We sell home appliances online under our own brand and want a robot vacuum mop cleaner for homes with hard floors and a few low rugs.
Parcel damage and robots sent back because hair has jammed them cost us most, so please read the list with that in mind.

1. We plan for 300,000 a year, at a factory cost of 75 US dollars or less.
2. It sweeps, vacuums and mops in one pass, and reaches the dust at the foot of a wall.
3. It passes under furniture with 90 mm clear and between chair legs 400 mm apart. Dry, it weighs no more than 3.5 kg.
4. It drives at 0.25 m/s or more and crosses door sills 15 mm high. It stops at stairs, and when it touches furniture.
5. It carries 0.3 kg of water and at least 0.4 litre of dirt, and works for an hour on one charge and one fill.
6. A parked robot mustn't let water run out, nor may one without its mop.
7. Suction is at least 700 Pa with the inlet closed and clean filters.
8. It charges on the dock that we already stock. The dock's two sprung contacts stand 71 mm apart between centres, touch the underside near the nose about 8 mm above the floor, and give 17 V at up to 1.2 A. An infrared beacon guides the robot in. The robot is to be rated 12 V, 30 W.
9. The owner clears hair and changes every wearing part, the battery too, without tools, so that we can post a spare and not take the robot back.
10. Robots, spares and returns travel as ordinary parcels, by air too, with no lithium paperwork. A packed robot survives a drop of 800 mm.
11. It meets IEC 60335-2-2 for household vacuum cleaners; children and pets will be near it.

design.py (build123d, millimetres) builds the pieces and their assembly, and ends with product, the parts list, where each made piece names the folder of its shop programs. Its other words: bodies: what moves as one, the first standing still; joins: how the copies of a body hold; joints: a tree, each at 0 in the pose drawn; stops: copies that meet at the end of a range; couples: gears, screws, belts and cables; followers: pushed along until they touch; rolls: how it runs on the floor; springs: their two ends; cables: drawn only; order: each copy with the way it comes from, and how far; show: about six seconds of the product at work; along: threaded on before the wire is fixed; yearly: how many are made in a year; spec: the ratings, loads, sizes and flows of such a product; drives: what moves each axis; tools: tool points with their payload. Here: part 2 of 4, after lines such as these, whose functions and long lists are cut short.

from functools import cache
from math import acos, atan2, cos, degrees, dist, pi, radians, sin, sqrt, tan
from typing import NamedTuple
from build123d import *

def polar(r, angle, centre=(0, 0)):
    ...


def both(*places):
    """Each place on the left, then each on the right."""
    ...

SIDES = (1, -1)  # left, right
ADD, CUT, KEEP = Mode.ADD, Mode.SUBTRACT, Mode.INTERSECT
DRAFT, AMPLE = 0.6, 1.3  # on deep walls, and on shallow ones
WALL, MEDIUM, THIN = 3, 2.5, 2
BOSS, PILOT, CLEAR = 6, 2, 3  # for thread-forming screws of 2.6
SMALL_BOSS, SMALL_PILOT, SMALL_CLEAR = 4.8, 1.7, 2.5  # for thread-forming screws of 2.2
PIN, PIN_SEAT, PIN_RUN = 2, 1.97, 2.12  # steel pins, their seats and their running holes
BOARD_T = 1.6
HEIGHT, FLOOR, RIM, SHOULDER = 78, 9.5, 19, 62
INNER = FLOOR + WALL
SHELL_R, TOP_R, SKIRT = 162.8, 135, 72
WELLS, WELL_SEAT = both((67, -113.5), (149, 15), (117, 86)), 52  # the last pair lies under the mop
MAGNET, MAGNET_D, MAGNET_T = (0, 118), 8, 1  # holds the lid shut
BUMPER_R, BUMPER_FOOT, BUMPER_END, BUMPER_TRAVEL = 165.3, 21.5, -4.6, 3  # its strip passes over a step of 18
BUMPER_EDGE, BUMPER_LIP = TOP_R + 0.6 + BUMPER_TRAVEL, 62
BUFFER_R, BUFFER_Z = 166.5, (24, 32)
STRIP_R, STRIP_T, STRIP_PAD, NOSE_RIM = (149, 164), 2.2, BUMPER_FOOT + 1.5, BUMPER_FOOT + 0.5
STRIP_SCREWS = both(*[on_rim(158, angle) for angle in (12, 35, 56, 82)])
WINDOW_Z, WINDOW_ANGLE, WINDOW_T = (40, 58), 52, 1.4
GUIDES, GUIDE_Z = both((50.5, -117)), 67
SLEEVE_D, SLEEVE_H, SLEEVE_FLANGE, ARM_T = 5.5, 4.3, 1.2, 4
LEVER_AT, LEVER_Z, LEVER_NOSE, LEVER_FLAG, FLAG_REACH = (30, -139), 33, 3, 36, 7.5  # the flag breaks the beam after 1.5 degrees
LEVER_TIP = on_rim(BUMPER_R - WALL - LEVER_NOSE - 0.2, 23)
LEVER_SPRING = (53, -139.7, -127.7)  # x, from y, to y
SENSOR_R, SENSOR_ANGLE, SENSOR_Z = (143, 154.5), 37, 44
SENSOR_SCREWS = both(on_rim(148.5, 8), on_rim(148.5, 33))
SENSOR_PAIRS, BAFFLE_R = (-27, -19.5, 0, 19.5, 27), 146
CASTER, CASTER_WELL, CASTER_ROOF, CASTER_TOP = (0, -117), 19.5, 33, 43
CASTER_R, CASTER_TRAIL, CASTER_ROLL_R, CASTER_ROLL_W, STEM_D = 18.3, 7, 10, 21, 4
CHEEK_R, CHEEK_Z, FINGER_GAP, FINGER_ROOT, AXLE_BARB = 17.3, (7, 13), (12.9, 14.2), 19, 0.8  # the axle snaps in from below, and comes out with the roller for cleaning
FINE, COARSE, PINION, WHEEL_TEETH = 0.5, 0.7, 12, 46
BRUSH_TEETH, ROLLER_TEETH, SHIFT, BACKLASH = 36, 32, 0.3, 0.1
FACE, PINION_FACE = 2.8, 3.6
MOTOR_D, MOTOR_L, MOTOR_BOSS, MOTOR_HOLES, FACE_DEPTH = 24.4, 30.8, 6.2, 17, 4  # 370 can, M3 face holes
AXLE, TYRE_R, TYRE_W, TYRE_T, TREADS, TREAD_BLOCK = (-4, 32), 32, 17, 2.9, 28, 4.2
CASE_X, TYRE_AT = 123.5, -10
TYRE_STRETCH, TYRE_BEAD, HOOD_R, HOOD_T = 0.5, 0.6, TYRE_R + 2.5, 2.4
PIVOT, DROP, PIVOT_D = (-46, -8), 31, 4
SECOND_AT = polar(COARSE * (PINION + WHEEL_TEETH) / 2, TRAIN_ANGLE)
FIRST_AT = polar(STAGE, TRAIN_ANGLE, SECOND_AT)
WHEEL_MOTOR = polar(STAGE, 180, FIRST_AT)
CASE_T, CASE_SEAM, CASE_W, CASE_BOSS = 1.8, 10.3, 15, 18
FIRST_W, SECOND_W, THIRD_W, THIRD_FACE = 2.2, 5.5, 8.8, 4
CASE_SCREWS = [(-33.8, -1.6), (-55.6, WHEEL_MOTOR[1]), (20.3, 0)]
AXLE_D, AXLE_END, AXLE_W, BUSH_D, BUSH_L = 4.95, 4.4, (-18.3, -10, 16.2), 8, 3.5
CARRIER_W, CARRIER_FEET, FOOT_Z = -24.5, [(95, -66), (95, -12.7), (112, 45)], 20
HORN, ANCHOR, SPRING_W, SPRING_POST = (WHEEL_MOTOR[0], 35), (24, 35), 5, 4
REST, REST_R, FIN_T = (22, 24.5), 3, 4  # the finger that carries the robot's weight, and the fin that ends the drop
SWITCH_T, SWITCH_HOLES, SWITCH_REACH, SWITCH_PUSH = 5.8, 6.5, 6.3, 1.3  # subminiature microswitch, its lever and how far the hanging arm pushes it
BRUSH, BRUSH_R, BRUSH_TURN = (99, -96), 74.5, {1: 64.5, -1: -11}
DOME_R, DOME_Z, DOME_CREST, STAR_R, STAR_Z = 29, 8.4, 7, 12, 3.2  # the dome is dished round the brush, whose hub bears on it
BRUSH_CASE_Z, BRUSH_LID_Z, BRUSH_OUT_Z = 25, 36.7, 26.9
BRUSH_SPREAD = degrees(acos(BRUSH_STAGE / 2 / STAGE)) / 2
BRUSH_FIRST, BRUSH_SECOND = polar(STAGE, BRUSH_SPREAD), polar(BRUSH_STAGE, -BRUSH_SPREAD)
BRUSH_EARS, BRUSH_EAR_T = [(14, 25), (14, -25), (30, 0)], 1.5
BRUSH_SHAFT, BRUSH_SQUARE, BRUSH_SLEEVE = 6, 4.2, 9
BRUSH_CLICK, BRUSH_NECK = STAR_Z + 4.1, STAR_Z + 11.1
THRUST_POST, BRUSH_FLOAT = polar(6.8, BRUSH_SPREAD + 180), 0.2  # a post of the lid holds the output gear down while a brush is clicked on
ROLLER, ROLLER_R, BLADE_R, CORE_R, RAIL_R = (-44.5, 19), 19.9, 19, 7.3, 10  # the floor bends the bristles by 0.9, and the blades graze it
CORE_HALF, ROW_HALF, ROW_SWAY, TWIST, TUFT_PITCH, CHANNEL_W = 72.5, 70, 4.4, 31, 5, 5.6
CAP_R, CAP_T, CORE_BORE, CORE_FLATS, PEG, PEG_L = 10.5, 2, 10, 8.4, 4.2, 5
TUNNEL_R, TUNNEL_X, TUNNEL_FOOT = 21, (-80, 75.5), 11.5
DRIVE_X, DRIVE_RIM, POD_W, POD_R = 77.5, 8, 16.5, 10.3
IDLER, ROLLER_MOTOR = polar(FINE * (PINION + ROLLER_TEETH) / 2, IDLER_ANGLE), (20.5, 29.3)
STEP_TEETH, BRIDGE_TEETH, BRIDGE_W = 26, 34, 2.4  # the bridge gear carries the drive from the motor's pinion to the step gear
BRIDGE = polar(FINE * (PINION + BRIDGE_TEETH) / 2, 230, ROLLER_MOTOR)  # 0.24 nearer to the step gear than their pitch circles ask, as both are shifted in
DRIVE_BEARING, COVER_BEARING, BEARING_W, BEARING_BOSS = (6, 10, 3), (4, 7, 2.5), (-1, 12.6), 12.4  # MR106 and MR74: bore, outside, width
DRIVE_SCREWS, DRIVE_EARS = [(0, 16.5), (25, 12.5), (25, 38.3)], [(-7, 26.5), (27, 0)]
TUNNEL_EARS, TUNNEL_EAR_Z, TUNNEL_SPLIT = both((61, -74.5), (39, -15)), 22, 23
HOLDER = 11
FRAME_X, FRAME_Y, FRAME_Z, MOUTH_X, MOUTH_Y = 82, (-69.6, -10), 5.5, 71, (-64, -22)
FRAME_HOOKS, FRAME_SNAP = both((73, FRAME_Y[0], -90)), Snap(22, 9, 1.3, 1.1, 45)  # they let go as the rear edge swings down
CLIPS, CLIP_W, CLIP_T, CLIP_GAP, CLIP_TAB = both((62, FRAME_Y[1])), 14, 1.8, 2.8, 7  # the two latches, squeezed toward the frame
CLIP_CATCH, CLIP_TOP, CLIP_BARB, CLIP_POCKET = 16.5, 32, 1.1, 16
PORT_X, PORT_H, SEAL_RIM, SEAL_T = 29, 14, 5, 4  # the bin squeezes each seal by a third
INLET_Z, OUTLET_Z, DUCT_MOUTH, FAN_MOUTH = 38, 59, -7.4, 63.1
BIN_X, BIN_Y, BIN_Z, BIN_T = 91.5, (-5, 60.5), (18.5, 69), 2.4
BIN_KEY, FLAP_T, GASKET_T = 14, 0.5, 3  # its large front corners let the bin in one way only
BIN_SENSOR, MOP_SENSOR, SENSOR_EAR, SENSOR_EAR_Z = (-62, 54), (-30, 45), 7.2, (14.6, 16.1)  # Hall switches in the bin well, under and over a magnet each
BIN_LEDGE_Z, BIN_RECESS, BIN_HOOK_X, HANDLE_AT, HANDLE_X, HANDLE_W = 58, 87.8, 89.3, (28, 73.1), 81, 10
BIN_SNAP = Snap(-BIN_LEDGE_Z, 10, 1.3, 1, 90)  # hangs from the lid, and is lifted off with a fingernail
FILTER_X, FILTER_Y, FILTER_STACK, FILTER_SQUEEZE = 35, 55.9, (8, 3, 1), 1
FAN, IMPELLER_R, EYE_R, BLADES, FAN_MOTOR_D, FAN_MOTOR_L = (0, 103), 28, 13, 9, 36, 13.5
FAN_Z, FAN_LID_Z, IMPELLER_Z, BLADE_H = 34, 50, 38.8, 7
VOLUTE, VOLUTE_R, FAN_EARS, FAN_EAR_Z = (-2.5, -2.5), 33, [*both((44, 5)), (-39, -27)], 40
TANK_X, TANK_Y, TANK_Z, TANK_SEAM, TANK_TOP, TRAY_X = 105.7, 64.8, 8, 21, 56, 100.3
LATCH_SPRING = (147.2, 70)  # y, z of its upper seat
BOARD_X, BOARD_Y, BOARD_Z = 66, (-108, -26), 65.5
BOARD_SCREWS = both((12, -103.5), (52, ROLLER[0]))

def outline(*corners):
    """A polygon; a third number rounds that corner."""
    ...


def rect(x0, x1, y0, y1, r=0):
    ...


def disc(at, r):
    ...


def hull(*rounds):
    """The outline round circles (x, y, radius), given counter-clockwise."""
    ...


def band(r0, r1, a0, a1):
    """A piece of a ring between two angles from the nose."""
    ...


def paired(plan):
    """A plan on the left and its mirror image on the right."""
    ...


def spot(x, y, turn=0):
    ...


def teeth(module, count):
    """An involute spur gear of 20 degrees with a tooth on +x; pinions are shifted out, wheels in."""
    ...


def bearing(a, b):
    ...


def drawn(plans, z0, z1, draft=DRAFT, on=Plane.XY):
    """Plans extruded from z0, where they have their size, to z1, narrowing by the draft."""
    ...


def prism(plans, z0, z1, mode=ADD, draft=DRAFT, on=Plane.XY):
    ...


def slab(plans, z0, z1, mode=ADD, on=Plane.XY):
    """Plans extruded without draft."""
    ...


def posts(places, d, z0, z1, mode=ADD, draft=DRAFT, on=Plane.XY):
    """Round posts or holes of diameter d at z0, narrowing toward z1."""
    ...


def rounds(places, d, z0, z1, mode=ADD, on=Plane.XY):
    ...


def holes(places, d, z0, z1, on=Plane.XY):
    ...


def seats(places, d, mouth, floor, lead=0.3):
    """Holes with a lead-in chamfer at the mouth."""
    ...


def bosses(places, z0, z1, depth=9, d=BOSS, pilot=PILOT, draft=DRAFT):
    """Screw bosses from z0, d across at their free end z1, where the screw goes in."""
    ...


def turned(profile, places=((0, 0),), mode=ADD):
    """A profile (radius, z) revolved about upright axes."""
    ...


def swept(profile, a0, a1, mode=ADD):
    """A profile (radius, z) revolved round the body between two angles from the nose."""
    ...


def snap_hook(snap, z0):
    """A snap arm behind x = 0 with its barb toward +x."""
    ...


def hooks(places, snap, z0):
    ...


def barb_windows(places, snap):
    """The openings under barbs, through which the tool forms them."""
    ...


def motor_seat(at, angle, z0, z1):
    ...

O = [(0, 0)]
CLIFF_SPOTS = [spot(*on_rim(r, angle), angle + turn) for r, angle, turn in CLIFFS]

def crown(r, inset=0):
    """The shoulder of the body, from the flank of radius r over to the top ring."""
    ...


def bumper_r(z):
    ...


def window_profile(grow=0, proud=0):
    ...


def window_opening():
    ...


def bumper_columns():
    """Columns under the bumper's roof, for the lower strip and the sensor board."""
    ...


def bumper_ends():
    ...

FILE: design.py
def make_bumper():
    edge, lip = BUMPER_EDGE, GUIDE_Z + ARM_T
    with BuildPart() as bumper:
        swept([(BUMPER_R, BUMPER_FOOT), *crown(bumper_r(SHOULDER)), (edge, HEIGHT - 0.7), (edge, HEIGHT - 3), *crown(bumper_r(SHOULDER), WALL)[::-1], (BUMPER_R - WALL, BUMPER_FOOT)], -90, 90)
        add(bumper_ends(), mode=CUT)
        add(bumper_columns())
        # Lip that runs under the top shell, and the slotted arms that guide and retain the bumper
        swept([(edge + 0.05, HEIGHT - 2), (edge + THIN, HEIGHT - 2), (edge + THIN - 0.1, lip - THIN), (TOP_R - 3, lip - THIN), (TOP_R - 3, lip), (edge - 0.05, lip)], -BUMPER_LIP, BUMPER_LIP)
        slots = [((x, y), (x, y - BUMPER_TRAVEL)) for x, y in GUIDES]
        prism([hull((x, y, 5.2), (x, y - 6, 5.2)) for x, y in GUIDES], lip, GUIDE_Z)
        slab([hull((*a, SLEEVE_D / 2 + 0.1), (*b, SLEEVE_D / 2 + 0.1)) for a, b in slots], GUIDE_Z, lip, CUT)
        slab([hull((x, y, 3.9), (x, y - BUMPER_TRAVEL, 3.9)) for x, y in WELLS if y < 0], lip - THIN, lip, CUT)
        add(window_opening(), mode=CUT)
    return bumper.part


def make_bumper_window():
    with BuildPart() as window:
        swept(window_profile(), -WINDOW_ANGLE, WINDOW_ANGLE)
    return window.part


def make_soft_buffer():
    low, high = BUFFER_Z
    with BuildPart() as buffer:
        swept([(bumper_r(low), low), (BUFFER_R, low, 0.6), (BUFFER_R - 0.1, high, 0.6), (bumper_r(high), high)], -88, 88)
    return buffer.part


def make_bumper_strip():
    foot = BUMPER_FOOT - STRIP_T
    reliefs = [disc(at, STAR_R + 4.2) for at in both(BRUSH)] + [place * rect(-20, 20, -8.8, 8.8, 6) for place in CLIFF_SPOTS[1:]]
    with BuildPart() as strip:
        slab(band(*STRIP_R, -90, 90) - outline((-170, -5), (-159, -5), (-147, -11.5), (147, -11.5), (159, -5), (170, -5), (170, 5), (-170, 5)) - reliefs, foot, BUMPER_FOOT)
        swept([(STRIP_R[1] - 1.6, foot), (STRIP_R[1] + 0.4, foot), (STRIP_R[1] + 0.4, foot + 1.5)], -90, 90, CUT)
        rounds(STRIP_SCREWS, 7, foot + 1, STRIP_PAD)
        holes(STRIP_SCREWS, 4.8, foot, STRIP_PAD - 1.6)
        holes(STRIP_SCREWS, SMALL_CLEAR, foot, STRIP_PAD)
    return strip.part


def make_sensor_board():
    with BuildPart() as board:
        slab(band(*SENSOR_R, -SENSOR_ANGLE, SENSOR_ANGLE), 0, BOARD_T)
        holes(SENSOR_SCREWS, 2.4, 0, BOARD_T)
    return board.part


def make_sensor_baffle():
    """Black foam between an emitter and its receiver, pressed against the window so that no light comes back from it."""
    seat, edge, front, (low, high) = SENSOR_Z + BOARD_T, SENSOR_R[1] + 0.2, bumper_r(SENSOR_Z) - WINDOW_T + 0.3, WINDOW_Z
    with BuildPart() as baffle:
        slab(outline((BAFFLE_R, seat), (edge, seat), (edge, low + 3.3), (front, low + 3.3), (front, high - 3.3), (BAFFLE_R, high - 3.3)), 0, THIN)
    return baffle.part


def make_sleeve():
    with BuildPart() as sleeve:
        r, top = SLEEVE_D / 2, SLEEVE_H + SLEEVE_FLANGE
        turned([(CLEAR / 2, 0), (r - 0.3, 0), (r - 0.05, 0.3), (r, SLEEVE_H), (4.5, SLEEVE_H), (4.5, top), (CLEAR / 2, top)])
    return sleeve.part


def make_bumper_lever():
    """The same both ways up; its flag breaks the beam of the bump switch."""
    tip = (LEVER_TIP[0] - LEVER_AT[0], LEVER_TIP[1] - LEVER_AT[1])
    seat, face = LEVER_SPRING[0] - LEVER_AT[0], LEVER_SPRING[1] - LEVER_AT[1]
    plan = hull((0, 0, 4.8), (*tip, LEVER_NOSE)) + rect(seat - 5, seat + 5, face - 4, face) + outline((seat + 4, face - 4), (LEVER_FLAG + 0.7, face - 5), (LEVER_FLAG + 0.7, FLAG_REACH), (LEVER_FLAG - 0.7, FLAG_REACH), (LEVER_FLAG - 0.7, face - 1), (seat + 4, face - 1))
    with BuildPart() as lever:
        slab(plan, -ARM_T / 2, ARM_T / 2)
        rounds([(seat, 0)], 3.8, -face + 1, -face - 3, on=Plane.XZ)
        holes(O, SLEEVE_D + 0.15, -ARM_T, ARM_T)
        for side in SIDES:
            slab(hull((7, -1.9, 2), (tip[0] - 3, tip[1] + 0.8, 1.2)), side * 0.9, side * ARM_T, CUT)
    return lever.part


# Caster


def caster_dome(inset):
    with BuildPart() as dome:
        turned([(0, 6 + inset), (CASTER_R - 4 - 0.7 * inset, 6 + inset, 9 - inset), (CASTER_R - 0.15 - inset, 14 + 0.2 * inset), (CASTER_R - inset, 25), (0, 25)])
    return dome.part


def caster_pocket(grow=0):
    x = CASTER_ROLL_W / 2 + 0.5 + grow
    return rect(-x, x, -10, 22) & disc((0, 31), 36 + grow)


def finger_windows():
    """Through which the tool forms the back of each finger's barb."""
    x0, x1 = FINGER_GAP
    return drawn(paired(rect(x0 - 0.16, x1 + 0.16, CASTER_TRAIL - 1.9, CASTER_TRAIL + 1.9)), 25, CASTER_ROLL_R)


def finger_slits():
    """They free a springy finger of the cup's wall at each end of the axle."""
    return drawn([plan for way in SIDES for plan in paired(rect(FINGER_GAP[0] - 0.05, 20, CASTER_TRAIL + way * 1.2, CASTER_TRAIL + way * 2.3))], CHEEK_Z[0] - 1, FINGER_ROOT)


def caster_hollow():
    with BuildPart() as hollow:
        add(caster_dome(1.8))
        prism(caster_pocket(1.8), 5, 23, CUT)
    return hollow.part


def make_caster_cup():
    y, z, r = CASTER_TRAIL, CASTER_ROLL_R, CASTER_AXLE[0] / 2 + 0.01
    x, foot = FINGER_GAP[1], CHEEK_Z[0]
    barb = outline((x + 0.2, foot), (x, foot), (x - AXLE_BARB, foot + 1.1), (x - AXLE_BARB, foot + 1.3), (x + 0.2, foot + 1.5 + AXLE_BARB))
    with BuildPart() as cup:
        add(caster_dome(0))
        add(caster_hollow(), mode=CUT)
        prism(paired(disc((0, 0), CHEEK_R) & rect(10, 20, -1, 20)), *CHEEK_Z[::-1])
        prism(caster_pocket(), 5, 21, CUT)
        posts(O, 8, 22, CASTER_ROOF - 0.85)
        seats(O, STEM_D - 0.06, CASTER_ROOF - 0.85, 23, 0.7)
        slab(disc((y, z), r) + outline((y - r, z), (y - r - 0.2, 5), (y + r + 0.2, 5), (y + r, z)), -x, x, CUT, Plane.YZ)
        add(finger_windows(), mode=CUT)
        slab(paired(barb), -y - 1.8, -y + 1.8, on=Plane.XZ)
        add(finger_slits(), mode=CUT)
    return cup.part


def make_caster_roller():
    w, r, end, bore = CASTER_ROLL_W / 2, CASTER_ROLL_R, CASTER_ROLL_R - 2.5, 1.32
    with BuildPart() as roller:
        with BuildSketch(Plane.XZ):
            with BuildLine():
                ThreePointArc((end, -w), (r, 0), (end, w))
                Polyline((end, w), (bore + 0.11, w), (bore, 0), (bore + 0.11, -w), (end, -w))
            make_face()
        revolve(axis=Axis.Z)
        for side in SIDES:
            turned([(2.8, side * w), (end - 1.05, side * w), (end - 1.2, side * 0.6), (3, side * 0.6)], mode=CUT)
    return roller.part


def headed_pin(d, length, head, high):
    """The half section of a headed pin that hangs from z = 0."""
    return [(0, -length), (d / 2 - 0.4, -length), (d / 2, 0.5 - length), (d / 2, 0), (head / 2, 0), (head / 2, high - 0.3), (head / 2 - 0.3, high), (0, high)]


STEM, PIVOT_PIN = headed_pin(STEM_D, 20, 7, 1.4), headed_pin(PIVOT_D, 30.5, 6.5, 1.3)
IDLE_TIP, IDLE_JOURNAL, IDLE_L = 2.4, 3.5, 11  # the knurled tip passes through the bush, and goes into the cap up to its shoulder
IDLE_PIN = [*headed_pin(IDLE_TIP, IDLE_L, 0, 0)[:3], (IDLE_TIP / 2, -IDLE_JOURNAL), (1.5, -IDLE_JOURNAL), *headed_pin(3, IDLE_L, 4.6, 0.8)[3:]]


def pin_section(d, length):
    """The half section of a chamfered pin that stands on z = 0."""
    return [(0, 0), (0.4 * d, 0), (d / 2, 0.1 * d), (d / 2, length - 0.1 * d), (0.4 * d, length), (0, length)]


def dowel(d, length):
    with BuildPart() as pin:
        turned(pin_section(d, length))
    return pin.part


# Pins in plastic are knurled where they are pressed in: diameter, length
LID_PIN, HINGE_PIN, GEAR_PIN, STEP_PIN, BRIDGE_PIN, CASTER_AXLE = (PIN, 20), (PIN, 8), (PIN, 14), (PIN, 16), (PIN, 9), (2.5, 28)


def make_lid_pin():
    return dowel(*LID_PIN)


def make_hinge_pin():
    return dowel(*HINGE_PIN)


def make_gear_pin():
    return dowel(*GEAR_PIN)


def make_step_pin():
    return dowel(*STEP_PIN)


def make_bridge_pin():
    return dowel(*BRIDGE_PIN)


def make_caster_axle():
    return dowel(*CASTER_AXLE)


def make_idle_pin():
    """Its head keeps the bush and its holder on the roller."""
    with BuildPart() as pin:
        turned(IDLE_PIN)
    return pin.part


def make_caster_stem():
    with BuildPart() as stem:
        turned(STEM)
    return stem.part


# Gears and wheel modules


def gear_wheel(module, count, face, hub):
    """A toothed rim on a web, with its hub."""
    slab(teeth(module, count), 0, face)
    rim = module * (count / 2 - 1.55) - 1.3
    turned([(hub / 2, 0), (rim, 0), (rim - 0.1, face - 1.6), (hub / 2 + 0.1, face - 1.6)], mode=CUT)


def compound_gear(module, face):
    with BuildPart() as gear:
        gear_wheel(FINE, WHEEL_TEETH, FACE, 5)
        slab(teeth(module, PINION), FACE, FACE + face)
        holes(O, PIN_RUN, 0, FACE + face)
    return gear.part


def make_first_gear():
    return compound_gear(FINE, PINION_FACE)


def make_second_gear():
    return compound_gear(COARSE, CASE_W - CASE_T - 0.2 - SECOND_W - FACE)


def make_wheel_gear():
    with BuildPart() as gear:
        gear_wheel(COARSE, WHEEL_TEETH, THIRD_FACE, 9)
        seats(O, AXLE_D - 0.06, 0, THIRD_FACE)
    return gear.part


def case_plan(inset=0):
    return hull((0, 0, 20.5 - inset), (*FIRST_AT, 14.2 - inset), (*WHEEL_MOTOR, 13.4 - inset))


def spring_post(at, w0):
    """A post for a spring's hook, with a nib that keeps the hook on."""
    posts([at], SPRING_POST + 2 * (SPRING_W - w0) * tan(radians(DRAFT)), w0, SPRING_W + 3)
    slab(spot(*at) * rect(-1, 1, 0, 3.4), SPRING_W + 1.7, SPRING_W + 3)


def gear_case(side):
    with BuildPart() as case:
        prism(case_plan(-0.2) + disc(CASE_SCREWS[2], 3.8), 0, CASE_SEAM, draft=AMPLE)
        prism(hull((*PIVOT, 4.5), (-30, 3, 6), (*WHEEL_MOTOR, 9)), 0, 3)
        prism(hull((*REST, REST_R), (10, 12, 6), (15, 4, 5)), 0, 3, draft=AMPLE)
        slab(hull((*WHEEL_MOTOR, 10), (*HORN, SPRING_POST / 2 + 0.1)), 0, 1.5)
        prism([hull((*HORN, 0.9), (WHEEL_MOTOR[0] + way * 6.5, WHEEL_MOTOR[1] + 9, 0.9)) for way in SIDES], 1, 3.2, draft=AMPLE)  # ribs of the horn
        prism(case_plan(CASE_T), CASE_SEAM, CASE_T, CUT, AMPLE)
        spring_post(HORN, 0.5)
        # Pivot tube with the fin that ends the drop
        prism(disc(PIVOT, 4.4) + spot(*PIVOT) * rect(-12, 0, -FIN_T / 2, FIN_T / 2), 0, -16)
        r = PIVOT_D / 2 + 0.05
        turned([(0, 3), (r + 0.4, 3), (r + 0.07, 2.6), (r, -4), (r, -9), (r + 0.07, -16), (0, -16)], [PIVOT], CUT)
        # Seats of the axle's bush, the gear pins and the motor
        posts(O, BUSH_D + 3.8, 0, AXLE_W[1] + 0.4, draft=AMPLE)
        posts(O, 9.2, CASE_T - 1, THIRD_W - 0.15, draft=AMPLE)
        posts(O, 5.9, THIRD_W, 0, CUT, AMPLE)
        seats(O, BUSH_D - 0.08, AXLE_W[1] + 0.4, AXLE_W[1] + 0.2 + BUSH_L)
        posts(O, 5.9, AXLE_W[1] + BUSH_L, 0, CUT, AMPLE)
        rounds([FIRST_AT], 4.4, 1, FIRST_W - 0.1)
        posts([SECOND_AT], 4.5, 1, SECOND_W - 0.15, draft=AMPLE)
        holes([FIRST_AT, SECOND_AT], PIN_SEAT, 0, CASE_SEAM)
        motor_seat(WHEEL_MOTOR, 90, 0, CASE_T)
        posts(CASE_SCREWS, SMALL_BOSS + 0.4, 1, CASE_SEAM, draft=AMPLE)
        posts(CASE_SCREWS, SMALL_PILOT + 0.06, CASE_SEAM, CASE_SEAM - 6.5, CUT)
        if side < 0:
            mirror(about=Plane.YZ, mode=Mode.REPLACE)
    return case.part


def gear_cover(side):
    inside = CASE_W - CASE_T
    with BuildPart() as cover:
        prism(case_plan() + disc(CASE_SCREWS[2], 3.6), CASE_SEAM, CASE_W, draft=AMPLE)
        chamfer(cover.edges().group_by(Axis.Z)[-1], 0.5)
        slab(case_plan(CASE_T + 0.1) - [disc(at, 3) for at in CASE_SCREWS], CASE_SEAM - 1, inside)  # lap that keeps the dust out
        prism(case_plan(CASE_T + 1.1) - [disc(at, 4) for at in CASE_SCREWS[:2]] - disc((22, 0), 4.9), CASE_SEAM - 1, inside, CUT, AMPLE)
        posts(O, BUSH_D + 3.6, CASE_W - 1, CASE_BOSS, draft=AMPLE)
        seats(O, BUSH_D - 0.08, inside, inside + BUSH_L - 0.2)
        posts([FIRST_AT], 4.6, inside + 1, FIRST_W + FACE + PINION_FACE + 0.15, draft=AMPLE)
        holes([FIRST_AT, SECOND_AT], PIN + 0.04, 0, CASE_W)
        holes(CASE_SCREWS, SMALL_CLEAR, 0, CASE_W)
        holes(CASE_SCREWS, 4.6, CASE_W - 2, CASE_W)
        if side < 0:
            mirror(about=Plane.YZ, mode=Mode.REPLACE)
    return cover.part


def dropped(u, v):
    """Where a point of the arm lies when the wheel hangs."""
    return polar(dist((u, v), PIVOT), bearing(PIVOT, (u, v)) - DROP, PIVOT)


FEET = [(y - AXLE[0], x - CASE_X) for x, y in CARRIER_FEET]  # u, w
FOOT_V = FOOT_Z - AXLE[1]
SWITCH_WAY = bearing(PIVOT, WHEEL_MOTOR) - DROP + 90  # from the drop switch to the motor's can as it comes down
DROP_SWITCH, DROP_SWITCH_W = polar(SWITCH_PUSH - SWITCH_REACH - MOTOR_D / 2, SWITCH_WAY, dropped(*WHEEL_MOTOR)), CARRIER_W - SWITCH_T / 2
SWITCH_POST, SWITCH_SCREW = (polar(SWITCH_HOLES / 2, SWITCH_WAY + turn, DROP_SWITCH) for turn in (90, -90))


def hood_plan(inset=0):
    """Its front follows the tyre, and ends open toward the motor."""
    foot, top = INNER + 0.1 - AXLE[1] - inset, HOOD_R + HOOD_T - inset
    return outline((0, foot), (0, top), (45 - inset, top, 18 - inset), (45 - inset, foot)) + (disc((0, 0), top) & rect(-22 - inset, 0, foot, 50))


def wheel_carrier(side):
    face, foot = CARRIER_W + MEDIUM, INNER + 0.1 - AXLE[1]
    with BuildPart() as carrier:
        slab(hood_plan() + outline((-69, foot), (0, foot), (0, 33), (-69, 33, 10)), CARRIER_W, face)
        prism(hood_plan() - hood_plan(HOOD_T), face, -1)
        spring_post(ANCHOR, CARRIER_W)
        slab(hull((*WHEEL_MOTOR, MOTOR_D / 2 + 1.5), (*dropped(*WHEEL_MOTOR), MOTOR_D / 2 + 1.5)), CARRIER_W, face, CUT)
        # Ledge under the hood that rests on the arm's finger; pivot boss, with the stop that ends the drop
        u, v = ANCHOR[0], REST[1] + REST_R - 0.22
        prism(rect(u - 3, u + 4.5, v, v + 3.6), face - 0.5, 3.5)
        prism(rect(u - 1.3, u + 1.3, v + 1, ANCHOR[1]), face - 0.5, 1.5)
        prism(spot(*PIVOT, -DROP) * rect(-13, -6.5, FIN_T / 2 - 0.2, 6), face - 0.5, -10)
        prism(spot(*PIVOT, -DROP) * hull((0, 0, 1.6), (-10, 3.8, 1.6)), face - 0.5, -16.4)
        posts([PIVOT], 9, face - 1, -16.15, draft=AMPLE)
        posts([PIVOT], 9, face - 1, CARRIER_W - 3.5, draft=AMPLE)
        ribs = [rect(FEET[0][0] + clear, FEET[1][0] - clear, v, v + MEDIUM) for clear, v in ((3, FOOT_V + 0.25), (4.5, foot + 0.5))]
        prism(ribs, CARRIER_W + 0.5, CARRIER_W - 3.3)  # keep the spring from bending the wall at the pivot
        r = PIVOT_D / 2 - 0.04
        turned([(0, -16.15), (r + 0.35, -16.15), (r + 0.05, -16.45), (r, face + 1.4), (r, face - 1.4), (r + 0.05, CARRIER_W - 3.5), (0, CARRIER_W - 3.5)], [PIVOT], CUT)
        # Post and screw boss of the drop switch
        rounds([SWITCH_POST], 1.9, CARRIER_W + 0.5, CARRIER_W - 3)
        posts([SWITCH_SCREW], 4.2, face - 0.5, face + 2.5)
        posts([SWITCH_SCREW], 1.35, face + 2.5, CARRIER_W, CUT)
        # Feet
        prism([rect(u - 4, u + 4, FOOT_V - 0.05, FOOT_V + WALL + 0.05) for u, _ in FEET[:2]], CARRIER_W + 0.5, FEET[0][1] - 3.5, draft=0.55)
        prism(rect(44, FEET[2][0] + 3.5, FOOT_V - 0.12, FOOT_V + WALL + 0.12), CARRIER_W, FEET[2][1] + 4, draft=0.55)
        holes(FEET, CLEAR, -FOOT_V + 1, -FOOT_V - 4, Plane.XZ)
        if side < 0:
            mirror(about=Plane.YZ, mode=Mode.REPLACE)
    return carrier.part


def make_left_gear_case():
    return gear_case(1)


def make_right_gear_case():
    return gear_case(-1)


def make_left_gear_cover():
    return gear_cover(1)


def make_right_gear_cover():
    return gear_cover(-1)


def make_left_carrier():
    return wheel_carrier(1)


def make_right_carrier():
    return wheel_carrier(-1)


def make_pivot_pin():
    with BuildPart() as pin:
        turned(PIVOT_PIN)
    return pin.part


def square(size):
    return rect(-size / 2, size / 2, -size / 2, size / 2)


def axle_section():
    """Knurled under the hub, which bears on its shoulder, and under the gear."""
    (tip, shoulder, end), r, neck = AXLE_W, AXLE_D / 2, AXLE_END / 2
    return [(0, tip), (neck - 0.4, tip), (neck, tip + 0.4), (neck, shoulder), (r, shoulder), (r, end - 0.4), (r - 0.4, end), (0, end)]


def make_wheel_axle():
    with BuildPart() as axle:
        turned(axle_section())
    return axle.part


def make_wheel_hub():
    """Its rim stretches the tyre, whose groove a bead fills."""
    w, r = TYRE_W / 2, TYRE_R - TYRE_T + TYRE_STRETCH
    with BuildPart() as hub:
        turned([(0, -w), (r - 0.1, -w), (r, -2), (r + TYRE_BEAD, 0), (r, 2), (r - 0.1, w), (r - 2, w), (r - 2.2, THIN - w), (4.7, THIN - w), (4.6, 0), (0, 0)])
        prism([spot(0, 0, 60 * k) * rect(3.5, r - 1.5, -0.7, 0.7) for k in range(6)], 1 - w, -1)
        seats(O, AXLE_END - 0.06, 0, -w)
    return hub.part


def make_tyre():
    # Drawn as it is moulded, not as the hub stretches it
    w, r, deep, half, block = TYRE_W / 2, TYRE_R, 1, 0.4, TREAD_BLOCK
    grooves = [point for at in (-block, 0, block) for point in ((r, at - half), (r - deep, at - half), (r - deep, at + half), (r, at + half))]
    cross = [[(0, -w - 1), (0, -block), (way * 1.6, 0), (0, block), (0, w + 1)] for way in SIDES]
    sipes = [outline(*[(u - half, v) for u, v in line], *[(u + half, v) for u, v in line[::-1]]) for line in cross]
    with BuildPart() as tyre:
        turned([(r - TYRE_T, -w), (r, -w, 0.6), *grooves, (r, w, 0.6), (r - TYRE_T, w), (r - TYRE_T, 2), (r - TYRE_T + TYRE_BEAD, 0), (r - TYRE_T, -2)])
        add([Rot(0, 0, 360 * k / TREADS) * extrude(Plane.YZ.offset(r - deep + 0.2) * sipes[k % 2], 2, mode=Mode.PRIVATE) for k in range(TREADS)], mode=CUT)
    return tyre.part


def coil(outer, wire, length):
    with BuildPart() as spring:
        rounds(O, outer, 0, length)
        holes(O, outer - 2 * wire, 0, length)
    return spring.part


HOOK_WIRE = 0.7
HORN_HOOK, ANCHOR_HOOK = ((u + way * (SPRING_POST + HOOK_WIRE) / 2, v) for (u, v), way in ((HORN, -1), (ANCHOR, 1)))  # each hook bears on the far side of its post
WHEEL_SPRING = (6.4, HOOK_WIRE, ANCHOR_HOOK[0] - HORN_HOOK[0])  # outside, wire, fitted length
BUMPER_SPRING = (6, 0.5, LEVER_SPRING[2] - LEVER_SPRING[1])
TANK_SPRING = (5.8, 0.8, LATCH_SPRING[1] - TANK_TOP)


def make_wheel_spring():
    return coil(*WHEEL_SPRING)


def make_bumper_spring():
    return coil(*BUMPER_SPRING)


def make_latch_spring():
    return coil(*TANK_SPRING)


# Side brushes

BRUSH_SECOND_Z = BRUSH_OUT_Z - 0.3 + PINION_FACE + FACE  # upper faces of the two compound gears
BRUSH_FIRST_Z = BRUSH_SECOND_Z + FACE + 0.5
BRUSH_MOTOR_TURN = BRUSH_SPREAD + 90


def brush_case_plan(inset=0):
    return hull((0, 0, 13.3 - inset), (*BRUSH_SECOND, 14 - inset), (*BRUSH_FIRST, 14 - inset))


def brush_flange_plan():
    return brush_case_plan() + [hull((*at, 3.4), (10, 0, 7)) for at in BRUSH_EARS]


def make_brush_case():
    floor = BRUSH_CASE_Z + 1.5
    with BuildPart() as case:
        prism(brush_case_plan(), BRUSH_LID_Z - BRUSH_EAR_T, BRUSH_CASE_Z, draft=AMPLE)
        slab(brush_flange_plan(), BRUSH_LID_Z - BRUSH_EAR_T, BRUSH_LID_Z)
        prism(brush_case_plan(1.5), BRUSH_LID_Z, floor, CUT, AMPLE)
        posts(O, BRUSH_SLEEVE + 0.4, BRUSH_CASE_Z + 1, BRUSH_NECK + 1.6)
        rounds(O, BRUSH_SLEEVE, floor - 0.5, BRUSH_OUT_Z - 0.05)
        posts(O, BRUSH_SHAFT + 0.28, BRUSH_OUT_Z, BRUSH_NECK, CUT)
        seats(O, BRUSH_SHAFT + 0.28, BRUSH_OUT_Z - 0.05, BRUSH_OUT_Z - 0.5)
        posts([BRUSH_FIRST], 4.5, floor - 0.5, BRUSH_FIRST_Z - FACE - PINION_FACE - 0.1, draft=AMPLE)
        holes([BRUSH_FIRST, BRUSH_SECOND], PIN_SEAT, BRUSH_CASE_Z, BRUSH_LID_Z)
        holes(BRUSH_EARS, CLEAR, BRUSH_CASE_Z, BRUSH_LID_Z)
    return case.part


def make_brush_case_lid():
    top = BRUSH_LID_Z + THIN
    with BuildPart() as lid:
        slab(brush_flange_plan(), BRUSH_LID_Z, top)
        posts([BRUSH_SECOND], 4.4, BRUSH_LID_Z + 1, BRUSH_SECOND_Z + 0.15)
        posts([THRUST_POST], 3, BRUSH_LID_Z + 1, BRUSH_OUT_Z + FACE + BRUSH_FLOAT, draft=AMPLE)
        holes([BRUSH_FIRST, BRUSH_SECOND], PIN + 0.04, BRUSH_CASE_Z, top)
        motor_seat((0, 0), BRUSH_MOTOR_TURN, BRUSH_LID_Z, top)
        holes(BRUSH_EARS, CLEAR, BRUSH_LID_Z, top)
    return lid.part


def make_brush_gear():
    """The output gear and its shaft, whose split square end clicks into the brush and lets go at a pull of 15 N."""
    half, tip = BRUSH_SQUARE / 2, BRUSH_CLICK - 1.9
    with BuildPart() as gear:
        slab(teeth(FINE, BRUSH_TEETH), BRUSH_OUT_Z, BRUSH_OUT_Z + FACE)
        posts(O, BRUSH_SHAFT + 0.08, BRUSH_OUT_Z, BRUSH_NECK + 0.05, draft=0.55)
        leg = [(half, BRUSH_NECK + 0.1), (half, BRUSH_CLICK), (half + 0.45, BRUSH_CLICK - 0.45), (half + 0.45, BRUSH_CLICK - 0.7), (half - 0.3, tip)]
        slab(outline(*leg, *[(-x, z) for x, z in leg[::-1]]), -half, half, on=Plane.XZ)
        turned([(2.88, 0), (5, 0), (5, BRUSH_NECK + 0.2), (3.1, BRUSH_NECK + 0.2), (2.88, BRUSH_NECK)], mode=CUT)
        prism(rect(-0.9, 0.9, -4, 4), tip - 0.1, BRUSH_NECK - 1, CUT, 1)
        posts(O, 2.8, BRUSH_OUT_Z + FACE, BRUSH_NECK + 2.5, CUT)
    return gear.part


def hub_lugs(grow=0):
    """Three lugs of the brush hub that key into the soft star between its arms."""
    lug = band(4.8 - grow, 7.2 + grow, 105, 195) + disc(polar(7.2, 60), 1.7 + grow)
    return [spot(0, 0, 120 * k) * lug for k in range(3)]


HUB_Z = (STAR_Z + 3.5, DOME_Z - 0.3)  # the flange, which bears on the dome if the brush is pushed up


def make_brush_hub():
    with BuildPart() as hub:
        slab(hub_lugs(0.15), STAR_Z + 0.7, HUB_Z[0])
        rounds(O, 18.4, *HUB_Z)
        posts(O, BRUSH_SLEEVE, BRUSH_CLICK, BRUSH_NECK, draft=AMPLE)
        holes(O, 7.4, STAR_Z + 3, BRUSH_CLICK)
        prism(square(BRUSH_SQUARE + 0.25), BRUSH_NECK, STAR_Z + 3, CUT)
    return hub.part


def tuft_z(r):
    return 0.7 + (STAR_Z + 2.6) * (1 - r / BRUSH_R)


def tuft_section(r, width, high):
    return Plane.YZ.offset(r) * (Pos(0, tuft_z(r)) * rect(-width / 2, width / 2, -high / 2, high / 2, high / 2 - 0.1))


def make_tuft():
    """Bought: a bundle of nylon bristles that fans out from its root."""
    # Drawn as the floor bends it; free, its tip droops by 3
    with BuildPart() as tuft:
        loft([tuft_section(*row) for row in ((14, 2.8, 1.4), (28, 2.8, 1.4), (42, 3.6, 1.4), (BRUSH_R, 9, 1.2))], ruled=True)
        slab([outline((46, y * 0.42), (BRUSH_R + 1, y - 0.22), (BRUSH_R + 1, y + 0.22)) for y in (-2.7, -0.9, 0.9, 2.7)], -1, DOME_Z, CUT)
    return tuft.part


def make_brush_star():
    z, (seat, top) = STAR_Z, HUB_Z
    with BuildPart() as star:
        turned([(0, z), (2.6, z, 3), (4.4, z + 0.8), (STAR_R - 2.5, z + 0.8, 4), (STAR_R, z + 2.3), (STAR_R, top - 0.3), (9.3, top - 0.3), (9.3, seat), (3.7, seat), (3.6, z + 1.9), (0, z + 1.9)])
        arm = loft([tuft_section(*row) for row in ((10, 8.4, 3.4), (20, 5.2, 3.2), (26, 4.6, 3))], ruled=True, mode=Mode.PRIVATE)
        add([Rot(0, 0, 120 * k) * arm for k in range(3)])
        slab(hub_lugs(), 0, top, CUT)
        add([Rot(0, 0, 120 * k) * make_tuft() for k in range(3)], mode=CUT)
    return star.part


# Roller module


def tunnel_plan(grow=0):
    (y, z), r = ROLLER, TUNNEL_R + grow
    foot = TUNNEL_FOOT - (0 if grow else 1)
    return hull((y, z - 30, r + 0.35), (y, z, r)) & rect(y - 30, y + 30, foot, 60)


def port_plan(z, grow=0):
    return rect(-PORT_X - grow, PORT_X + grow, z - PORT_H / 2 - grow, z + PORT_H / 2 + grow, 2 + grow)


DUCT_TOP = INLET_Z + PORT_H / 2


def tunnel_room():
    with BuildPart() as room:
        slab(tunnel_plan(), TUNNEL_X[0] - 1, TUNNEL_X[1] + 1, on=Plane.YZ)
        prism(rect(*TUNNEL_X, -80, 0), TUNNEL_FOOT - 1, 50, KEEP)
        prism(rect(-PORT_X + 0.5, PORT_X - 0.5, ROLLER[0], ROLLER[0] + 17), INLET_Z - 10, DUCT_TOP - 0.5)
    return room.part


def suction_duct():
    return drawn(port_plan(INLET_Z), -DUCT_MOUTH, -ROLLER[0] - 15, on=Plane.XZ)

def make_roller_housing():
    y, z = ROLLER
    (right, _), ears = TUNNEL_X, [(y + u, z + v) for u, v in DRIVE_EARS]
    with BuildPart() as housing:
        slab(tunnel_plan(THIN), right - 3, DRIVE_X, on=Plane.YZ)
        prism(rect(right - 1.9, 90, -80, 0), TUNNEL_SPLIT, 50, KEEP)
        prism(rect(right - 1.9, 90, y - TUNNEL_R - 2.2, y + TUNNEL_R + 2.2), TUNNEL_SPLIT, TUNNEL_FOOT)
        prism(rect(-PORT_X - 2.2, PORT_X + 2.2, y, y + TUNNEL_R + 2.3), INLET_Z - PORT_H / 2 - THIN, TUNNEL_SPLIT)
        # Duct to the bin, with the flange for its seal
        prism(rect(-PORT_X - 2.2, PORT_X + 2.2, y - 2.2, DUCT_MOUTH + 1), INLET_Z - PORT_H / 2 - THIN, DUCT_TOP + THIN)
        prism(rect(-PORT_X - SEAL_RIM - 0.3, PORT_X + SEAL_RIM + 0.3, DUCT_MOUTH - 2.2, DUCT_MOUTH + 1), INLET_Z - PORT_H / 2 - SEAL_RIM, DUCT_TOP + SEAL_RIM)
        # Ears, posts for the main board, lugs for the gear case
        slab([hull((ex, ey, 3.6), (ex, (ey + y) / 2, 3.6)) for ex, ey in TUNNEL_EARS], TUNNEL_EAR_Z, TUNNEL_EAR_Z + THIN)
        holes(TUNNEL_EARS, CLEAR, TUNNEL_EAR_Z, TUNNEL_EAR_Z + THIN)
        bosses([at for at in BOARD_SCREWS if at[1] == y], z + TUNNEL_R, BOARD_Z, 18)
        prism(rect(DRIVE_X - 9, DRIVE_X + 1, ears[0][0] - 3, ears[0][0] + 3), z + 18, ears[0][1] + 3)
        prism(rect(DRIVE_X - 9, DRIVE_X + 1, y + TUNNEL_R, ears[1][0] + 3), TUNNEL_SPLIT, ears[1][1] - 3)
        slab([rect(DRIVE_X, 90, -80, 0), rect(-50, 50, DUCT_MOUTH, 0)], 0, 70, CUT)
        add(tunnel_room(), mode=CUT)
        add(suction_duct(), mode=CUT)
        holes(ears, PILOT, DRIVE_X - 7.5, DRIVE_X, Plane.YZ)
        holes([ROLLER], BEARING_BOSS + 0.15, TUNNEL_X[1] - 1, DRIVE_X, Plane.YZ)
        # Guides and stop for the holder of the idle bush
        prism([rect(right - 1, right + 4.5, y + way * (HOLDER / 2 - 0.05), y + way * (HOLDER / 2 + 1.9)) for way in SIDES], z + TUNNEL_R, TUNNEL_FOOT + 1)
        prism(rect(right - 1, right + 4.5, y - 0.9, y + 0.9), z + TUNNEL_R + 1, z + HOLDER / 2 + 0.05)
    return housing.part


DRIVE_WAY = bearing(IDLER, ROLLER_MOTOR)


def drive_plan(inset=0):
    return hull((0, 0, POD_R - inset), (*IDLER, 10 - inset), (*DRIVE_SCREWS[1], 3.8 - inset), (*ROLLER_MOTOR, 13.2 - inset), (*DRIVE_SCREWS[0], 5 - inset))


def pod_plan(inset=0):
    return hull((0, 0, POD_R - inset), (*IDLER, 5.8 - inset))


def make_roller_gear_case():
    with BuildPart() as case:
        prism(drive_plan(), 0, DRIVE_RIM, draft=1)
        slab([hull((*at, 3.8), (13, 14, 8)) for at in DRIVE_EARS], 0, THIN)
        prism(drive_plan(1.5), DRIVE_RIM, THIN, CUT, AMPLE)
        bosses(DRIVE_SCREWS, 1, DRIVE_RIM, 6.5, SMALL_BOSS, SMALL_PILOT, AMPLE)
        rounds([IDLER, BRIDGE], 5, 1, BRIDGE_W - 0.1)
        holes([IDLER, BRIDGE], PIN_SEAT, 0, DRIVE_RIM)
        posts(O, BEARING_BOSS, 0, -THIN, draft=AMPLE)
        seats(O, DRIVE_BEARING[1] - 0.06, THIN, BEARING_W[0])
        holes(O, DRIVE_BEARING[1] - 1.6, BEARING_W[0] - 0.2, 0)
        holes(O, DRIVE_BEARING[0] + 0.5, -THIN, 0)  # a lip keeps the dirt off the bearing
        motor_seat(ROLLER_MOTOR, DRIVE_WAY + 90, 0, THIN)
        holes(DRIVE_EARS, CLEAR, 0, THIN)
    return case.part


def make_roller_gear_cover():
    _, outer, wide = COVER_BEARING
    with BuildPart() as cover:
        slab(drive_plan(), DRIVE_RIM, DRIVE_RIM + 1.5)
        prism(pod_plan(0.02), DRIVE_RIM + 1, POD_W)
        prism(pod_plan(1.4), DRIVE_RIM, POD_W - THIN, CUT)
        posts(O, outer + 2.8, POD_W - 1, BEARING_W[1], draft=AMPLE)
        seats(O, outer - 0.06, BEARING_W[1], BEARING_W[1] + wide)
        holes(O, outer - 1.4, BEARING_W[1], BEARING_W[1] + wide + 0.3)
        holes([IDLER, BRIDGE], PIN + 0.04, DRIVE_RIM, POD_W)
        holes(DRIVE_SCREWS, SMALL_CLEAR, DRIVE_RIM, POD_W)
    return cover.part


def make_step_gear():
    with BuildPart() as gear:
        gear_wheel(FINE, STEP_TEETH, FACE, 5)
        slab(teeth(FINE, PINION), FACE, POD_W - THIN - 0.15 - BRIDGE_W)
        holes(O, PIN_RUN, 0, POD_W)
    return gear.part


def make_bridge_gear():
    """Its long hub keeps it in place between the case and the cover."""
    with BuildPart() as gear:
        gear_wheel(FINE, BRIDGE_TEETH, FACE, 5)
        rounds(O, 5, FACE, DRIVE_RIM - 0.2 - BRIDGE_W)
        holes(O, PIN_RUN, 0, DRIVE_RIM)
    return gear.part


def make_roller_gear():
    """The last gear, with a shoulder against each bearing and the square peg that turns the roller; the peg's taper lets the roller's far end tilt out for cleaning."""
    (inner, outer), shoulder = BEARING_W, CORE_HALF + CAP_T + 0.1 - DRIVE_X
    big, small = DRIVE_BEARING[0] / 2 + 0.01, COVER_BEARING[0] / 2 + 0.01
    step, face, end = inner + DRIVE_BEARING[2] + 0.03, outer - 0.2, outer + COVER_BEARING[2]
    with BuildPart() as gear:
        slab(teeth(FINE, ROLLER_TEETH), face - 4, face)
        turned([(0, shoulder), (big - 0.03, shoulder), (big, inner + 0.1), (big, step), (big + 0.24, step), (big + 0.32, face - 4), (small + 0.4, face - 1), (small + 0.4, outer - 0.03),
                (small, outer - 0.03), (small, end - 0.3), (small - 0.3, end), (0, end)])
        prism(square(PEG), shoulder, shoulder - PEG_L, draft=4)
        posts(O, 2, end, 0, CUT)
    return gear.part


def row_sway(z):
    """How far a row has wound round the roller at z: -1 in the middle, 1 at the ends."""
    return 2 * abs(z) / ROW_HALF - 1


def chevron(half):
    line = [(ROW_SWAY * row_sway(z), z) for z in (-ROW_HALF, 0, ROW_HALF)]
    return outline(*[(y - half, z) for y, z in line], *[(y + half, z) for y, z in line[::-1]])


def core_bore(grow=0):
    return disc((0, 0), CORE_BORE / 2 + grow) & rect(-CORE_FLATS / 2 - grow, CORE_FLATS / 2 + grow, -9, 9)


def strip_channel():
    with BuildPart() as channel:
        prism(chevron(CHANNEL_W / 2), 0.5, RAIL_R + 1, on=Plane.YZ)
        prism(chevron(1.25), RAIL_R + 2, 0, CUT, on=Plane.YZ)
        rounds(O, 2 * RAIL_R, -ROW_HALF + 0.5, ROW_HALF - 0.5, KEEP)
    return channel.part


def core_hollow(side):
    return drawn(core_bore(), side * CORE_HALF, side * 1.2, 0.55)


def make_roller_core():
    with BuildPart() as core:
        rounds(O, 2 * CORE_R, -CORE_HALF, CORE_HALF)
        add([Rot(0, 0, turn) * strip_channel() for turn in (0, 90, 180, 270)])
        for side in SIDES:
            add(core_hollow(side), mode=CUT)
    return core.part


ROW_STATIONS = [ROW_HALF * k / 4 for k in range(-4, 5)]


def strip_flank(z, offset, reach, spread):
    """From the foot of a channel at z to its mouth, and on to the tip of the strip that leans out of it."""
    y = ROW_SWAY * row_sway(z) + offset
    return [(4, y), (sqrt((RAIL_R + 0.5) ** 2 - y ** 2), y), polar(reach, TWIST * row_sway(z) + spread)]


def strip_section(z, half, reach, spread):
    return Pos(0, 0, z) * outline(*strip_flank(z, half, reach, spread), *strip_flank(z, -half, reach, -spread)[::-1])


def make_bristle_row():
    """Bought: a strip of nylon tufts, which sits in a channel of the core."""
    with BuildPart() as row:
        loft([strip_section(z, 1.05, ROLLER_R, 6) for z in ROW_STATIONS], ruled=True)
        holes(O, 2 * CORE_R + 0.04, -CORE_HALF, CORE_HALF)
        gaps = [TUFT_PITCH * (k + 0.5) - ROW_HALF for k in range(2 * ROW_HALF // TUFT_PITCH)]
        add([revolve(Plane.XZ * outline((11.5, z - 0.6), (21, z - 0.15), (21, z + 0.15), (11.5, z + 0.6)), Axis.Z, mode=Mode.PRIVATE) for z in gaps], mode=CUT)
    return row.part


def make_roller_blade():
    """Its root is glued between the ribs of a channel, which take the blows."""
    with BuildPart() as blade:
        for half in (ROW_STATIONS[:5], ROW_STATIONS[4:]):
            loft([strip_section(z, 1.15, BLADE_R, 1.7) for z in half])
        holes(O, 2 * CORE_R + 0.04, -CORE_HALF, CORE_HALF)
    return blade.part


def roller_cap(driven):
    """An end guard on a flatted plug: with a square socket, or with the seat of the idle pin."""
    with BuildPart() as cap:
        rounds(O, 2 * CAP_R, 0, CAP_T)
        prism(core_bore(0.045), 0, -9, draft=0.55)
        if driven:
            prism(square(PEG + 0.25), CAP_T, -7, CUT)
        else:
            seats(O, IDLE_TIP - 0.03, CAP_T, -7, 0.15)
    return cap.part


def make_drive_cap():
    return roller_cap(True)


def make_idle_cap():
    return roller_cap(False)


def make_bush_holder():
    with BuildPart() as holder:
        prism(rect(-HOLDER / 2, HOLDER / 2, -HOLDER / 2, HOLDER / 2, 1.5), 0, 5)
        seats(O, 5.94, 5, 2)
        holes(O, 5.2, 0, 2)
    return holder.part


def frame_plan(inset=0):
    return rect(inset - FRAME_X, FRAME_X - inset, FRAME_Y[0] + inset, FRAME_Y[1] - inset, 4 - inset)


def frame_clip():
    """A latch bent like a hairpin: it rises from the frame's rear wall, and comes down again with a square barb and a tab for the finger."""
    root, gap, back, lean = TUNNEL_FOOT - 0.5, CLIP_GAP, CLIP_GAP + CLIP_T, 0.3
    barb = [(back - 0.15, CLIP_CATCH + 2.8), (back + CLIP_BARB - 0.1, CLIP_CATCH + 0.5), (back + CLIP_BARB - 0.1, CLIP_CATCH + 0.1), (back - 0.1, CLIP_CATCH + 0.1)]
    side = outline((-CLIP_T, root), (lean - CLIP_T, CLIP_TOP, 2.8), (back - lean, CLIP_TOP, 2.8), *barb, (back, FRAME_Z + THIN), (CLIP_TAB, FRAME_Z + THIN, 0.6), (CLIP_TAB, FRAME_Z), (gap, FRAME_Z),
                   (gap - lean, CLIP_TOP - CLIP_T, 1), (lean - 0.05, CLIP_TOP - CLIP_T, 1), (-0.05, root))
    with BuildPart() as clip:
        prism(rect(-CLIP_W / 2, CLIP_W / 2, -5, 10), FRAME_Z, CLIP_TOP + 1)
        slab(side, -CLIP_W, CLIP_W, KEEP, Plane.YZ)
    return clip.part


def make_roller_frame():
    y, z = ROLLER
    floor, top = FRAME_Z + THIN, TUNNEL_FOOT - 0.05
    with BuildPart() as frame:
        prism(frame_plan(), top, FRAME_Z)
        chamfer(frame.edges().group_by(Axis.Z)[0], 1.2)
        prism(frame_plan(3), top, floor, CUT)
        slab(rect(-MOUTH_X, MOUTH_X, *MOUTH_Y), FRAME_Z, top, CUT)
        slab(paired(outline((FRAME_X - 4.5, FRAME_Z), (FRAME_X + 0.5, FRAME_Z), (FRAME_X + 0.5, FRAME_Z + 1.6))), -MOUTH_Y[1], -FRAME_Y[0], CUT, Plane.XZ)
        holes(both((FRAME_X - 3.5, FRAME_Y[1] - 3.5), (MOUTH_X + 4.5, MOUTH_Y[1] - 10)), 2.5, FRAME_Z, FRAME_Z + 0.5)
        rounds(both((37, MOUTH_Y[1])), 3.4, FRAME_Z, FRAME_Z + 0.9)  # back the lip
        # Ribs that close the tunnel under its rear wall, beside the lip, and under its driven end
        wall = y + TUNNEL_R + 2.2
        prism(paired(rect(MOUTH_X + 0.05, FRAME_X - 2, y + TUNNEL_R, wall)) + [rect(TUNNEL_X[1], DRIVE_X - 0.55, FRAME_Y[0] + 2, wall - 1)], floor - 0.5, top)
        prism([rect(x - 0.7, x + 0.7, MOUTH_Y[1] + 6.5, FRAME_Y[1] - 2) for x in (-38, 0, 38)], floor - 0.5, top - 0.5)
        prism(rect(TUNNEL_X[0] + 0.5, TUNNEL_X[0] + 4.5, y - 1.2, y + 1.2), floor - 0.5, z - HOLDER / 2 - 0.05)  # traps the bush holder
        rounds([ROLLER], 2 * POD_R + 1.4, DRIVE_X - 0.5, FRAME_X + 1, CUT, Plane.YZ)
        hooks(FRAME_HOOKS, FRAME_SNAP, top - 0.5)
        add([spot(*at) * frame_clip() for at in CLIPS])
    return frame.part


def lip_profile():
    """A ramp from the floor, which ends in a fin that lies against the tunnel's rear wall and closes the gap under it."""
    y, z, wall, fin = MOUTH_Y[1], FRAME_Z + THIN, ROLLER[0] + TUNNEL_R, TUNNEL_FOOT + 1.5
    return [(y + 6, z), (y + 6, z + 1.5), (wall + 1.2, z + 1.5), (wall - 0.15, fin), (wall - 0.85, fin), (wall - 0.7, z + 0.9), (y - 5, z - 2), (y - 6.5, z - 2.7), (y - 10, z - 6.9), (y - 9.2, z - 7.3),
            (y - 4.2, z - 3.2), (y - 0.8, z)]


def make_scraper_lip():
    with BuildPart() as lip:
        slab(outline(*lip_profile()), 0.3 - MOUTH_X, MOUTH_X - 0.3, on=Plane.YZ)
    return lip.part


# Bin and fan


def make_port_seal():
    with BuildPart() as seal:
        slab(port_plan(0, SEAL_RIM) - port_plan(0), 0, SEAL_T)
    return seal.part


def bin_plan(inset=0):
    x, front, rear, key, r = BIN_X - inset, BIN_Y[0] + inset, BIN_Y[1] - inset, BIN_KEY - inset, max(4 - inset, 1)
    return outline((-x, front, key), (x, front, key), (x, rear, r), (-x, rear, r))


BIN_HOOKS = [(side * BIN_HOOK_X, HANDLE_AT[0], 90 + 90 * side) for side in SIDES]
FILTER_FRONT = FILTER_Y - sum(FILTER_STACK)
FILTER_Z = (BIN_Z[0] + BIN_T, BIN_Z[1] - 0.1)


def bin_ports():
    """The inlet and the outlet."""
    return drawn(port_plan(INLET_Z), -BIN_Y[0] - 3, -BIN_Y[0] + 1, 0, Plane.XZ) + drawn(port_plan(OUTLET_Z), -BIN_Y[1] + BIN_T + 0.2, -BIN_Y[1] - 1, 0, Plane.XZ)


def bin_recesses(grow=0):
    """At each end of the bin, for a hook of its lid."""
    return paired(rect(BIN_RECESS - grow, 100, HANDLE_AT[0] - 8 - grow, HANDLE_AT[0] + 8 + grow, grow))


def bin_mouth(inset):
    return bin_plan(inset) - bin_recesses(inset)


def bin_band(outer, inner, gap):
    """Runs round the bin's mouth from one guide of the filters to the other."""
    return bin_mouth(outer) - bin_mouth(inner) - rect(-FILTER_X - gap, FILTER_X + gap, 40, 70)


def bin_room(wall=BIN_T):
    return drawn(bin_mouth(wall), BIN_Z[1], BIN_Z[0] + wall)


def make_bin():
    foot, top = BIN_Z
    x, front, rear, y = FILTER_X, FILTER_FRONT, BIN_Y[1] - 1, HANDLE_AT[0]
    guide = outline((x - 3, front - 2.4), (x + 2.4, front - 2.4), (x + 2.4, rear), (x, rear), (x, front), (x - 3, front))
    with BuildPart() as tub:
        prism(bin_mouth(0), top, foot)
        slab(outline((BIN_Y[0] + 2, foot), (BIN_Y[1] - 2, foot), (BIN_Y[1] + 1, foot + 4), (BIN_Y[1] + 1, top), (BIN_Y[0] - 1, top), (BIN_Y[0] - 1, foot + 4)), -100, 100, KEEP, Plane.YZ)  # leads past the seals
        prism(paired(rect(BIN_RECESS - 1, BIN_HOOK_X - 0.2, y - 9, y + 9)), top, BIN_LEDGE_Z)
        add(bin_room(), mode=CUT)
        prism(bin_mouth(BIN_T - 0.6), top, top - 1.2, CUT, 30)  # leads the gasket in
        holes([BIN_SENSOR], MAGNET_D + 0.15, foot, foot + MAGNET_T + 0.05)
        prism(paired(guide), foot + 2, top - 0.05, draft=0.55)
        add(bin_ports(), mode=CUT)
    return tub.part


def make_bin_lid():
    top, (y, z) = BIN_Z[1], HANDLE_AT
    with BuildPart() as lid:
        slab(bin_plan(), top, top + THIN)
        slab(bin_band(BIN_T + 1.7, BIN_T + 3.2, 3), top - GASKET_T, top)
        add([spot(*place) * Rot(180, 0, 0) * snap_hook(BIN_SNAP, -top - 0.5) for place in BIN_HOOKS])
        slab(barb_windows(BIN_HOOKS, BIN_SNAP), top, top + THIN, CUT)
        prism(paired(rect(HANDLE_X + 0.2, HANDLE_X + 4, y - 3, y + 3)), top + 1, z + 2.3)
        for side in SIDES:
            holes([HANDLE_AT], PIN_RUN, side * HANDLE_X, side * BIN_X, Plane.YZ)
    return lid.part


def make_bin_gasket():
    """Lies round the lid's lip; the bin's walls squeeze it by three tenths."""
    with BuildSketch() as plan:
        add(bin_mouth(BIN_T))
        offset(amount=0.7)
        add(bin_band(0, BIN_T + 1.7, 2), mode=KEEP)
    with BuildPart() as gasket:
        slab(plan.sketch, 0, GASKET_T)
    return gasket.part


def make_inlet_flap():
    """Glued along its top edge: the air lifts it, and it shuts the inlet when the fan stops."""
    with BuildPart() as flap:
        slab(rect(-PORT_X - 3, PORT_X + 3, -PORT_H / 2 - 3, PORT_H / 2 + 9, 2), 0, FLAP_T)
    return flap.part


def make_bin_handle():
    (y, z), front = HANDLE_AT, BIN_Y[0] + 2
    with BuildPart() as handle:
        slab(outline((-HANDLE_X, y), (-HANDLE_X, front, 12), (HANDLE_X, front, 12), (HANDLE_X, y), (HANDLE_X - 5, y), (HANDLE_X - 5, front + HANDLE_W, 6), (5 - HANDLE_X, front + HANDLE_W, 6), (5 - HANDLE_X, y)), z - 2, z + 2)
        slab(rect(-70, 70, front + 2.2, front + HANDLE_W - 2.2, 1), z - 2, z + 0.2, CUT)
        for side in SIDES:
            rounds([HANDLE_AT], 4, side * (HANDLE_X - 5), side * HANDLE_X, on=Plane.YZ)
            holes([HANDLE_AT], PIN_SEAT, side * (HANDLE_X - 5), side * HANDLE_X, Plane.YZ)
    return handle.part


def filter_plan(inset=0):
    return rect(inset - FILTER_X + 0.05, FILTER_X - 0.05 - inset, FILTER_Z[0] + inset, FILTER_Z[1] - inset, 1)


def make_filter_foam():
    """Larger than its slot; it catches the coarse dust, and presses the fine filter onto its seal."""
    with BuildPart() as foam:
        slab(filter_plan(-0.8), 0, FILTER_STACK[1] + FILTER_SQUEEZE)
    return foam.part


def make_filter_seal():
    """Between the fine filter and the bin's rear wall, round the outlet, so that no air passes beside the filter."""
    with BuildPart() as seal:
        slab(filter_plan(-0.4) - filter_plan(2.6), 0, GASKET_T)
    return seal.part


def volute_plan(inset=0, reach=0):
    (x, y), r = VOLUTE, VOLUTE_R + THIN - inset
    return disc(VOLUTE, r) + rect(x, 36 + reach, y - r + 0.02, -12 - inset)


def volute():
    return drawn(volute_plan(THIN, 3), FAN_LID_Z, FAN_Z + THIN, AMPLE)


def make_fan_housing():
    with BuildPart() as housing:
        for end in (FAN_Z, FAN_LID_Z):
            prism(volute_plan(-0.2), FAN_EAR_Z + 1, end, draft=AMPLE)
        slab([hull((x, y, 4.8), (x * 0.6, y * 0.6, 7)) for x, y in FAN_EARS], FAN_EAR_Z, FAN_EAR_Z + THIN)
        add(volute(), mode=CUT)
        holes(FAN_EARS, 5.6, FAN_EAR_Z, FAN_EAR_Z + THIN)
        motor_seat((0, 0), 0, FAN_Z, FAN_Z + THIN)
    return housing.part


def fan_duct_plan(grow=0):
    mouth = FAN_MOUTH - FAN[1]
    return outline((-PORT_X - grow, mouth - 1), (PORT_X + grow, mouth - 1), (14 + grow, 16 + grow, 12 + grow), (-14 - grow, 16 + grow, 12 + grow))


def fan_duct():
    """The passage from the bin to the impeller's eye."""
    low, high, mouth = OUTLET_Z - PORT_H / 2, OUTLET_Z + PORT_H / 2, FAN_MOUTH - FAN[1]
    with BuildPart() as duct:
        slab(fan_duct_plan(), low, high)
        slab(outline((mouth - 1, low), (17, low + 0.6), (17, high - 0.6), (mouth - 1, high)), -40, 40, KEEP, Plane.YZ)
    return duct.part
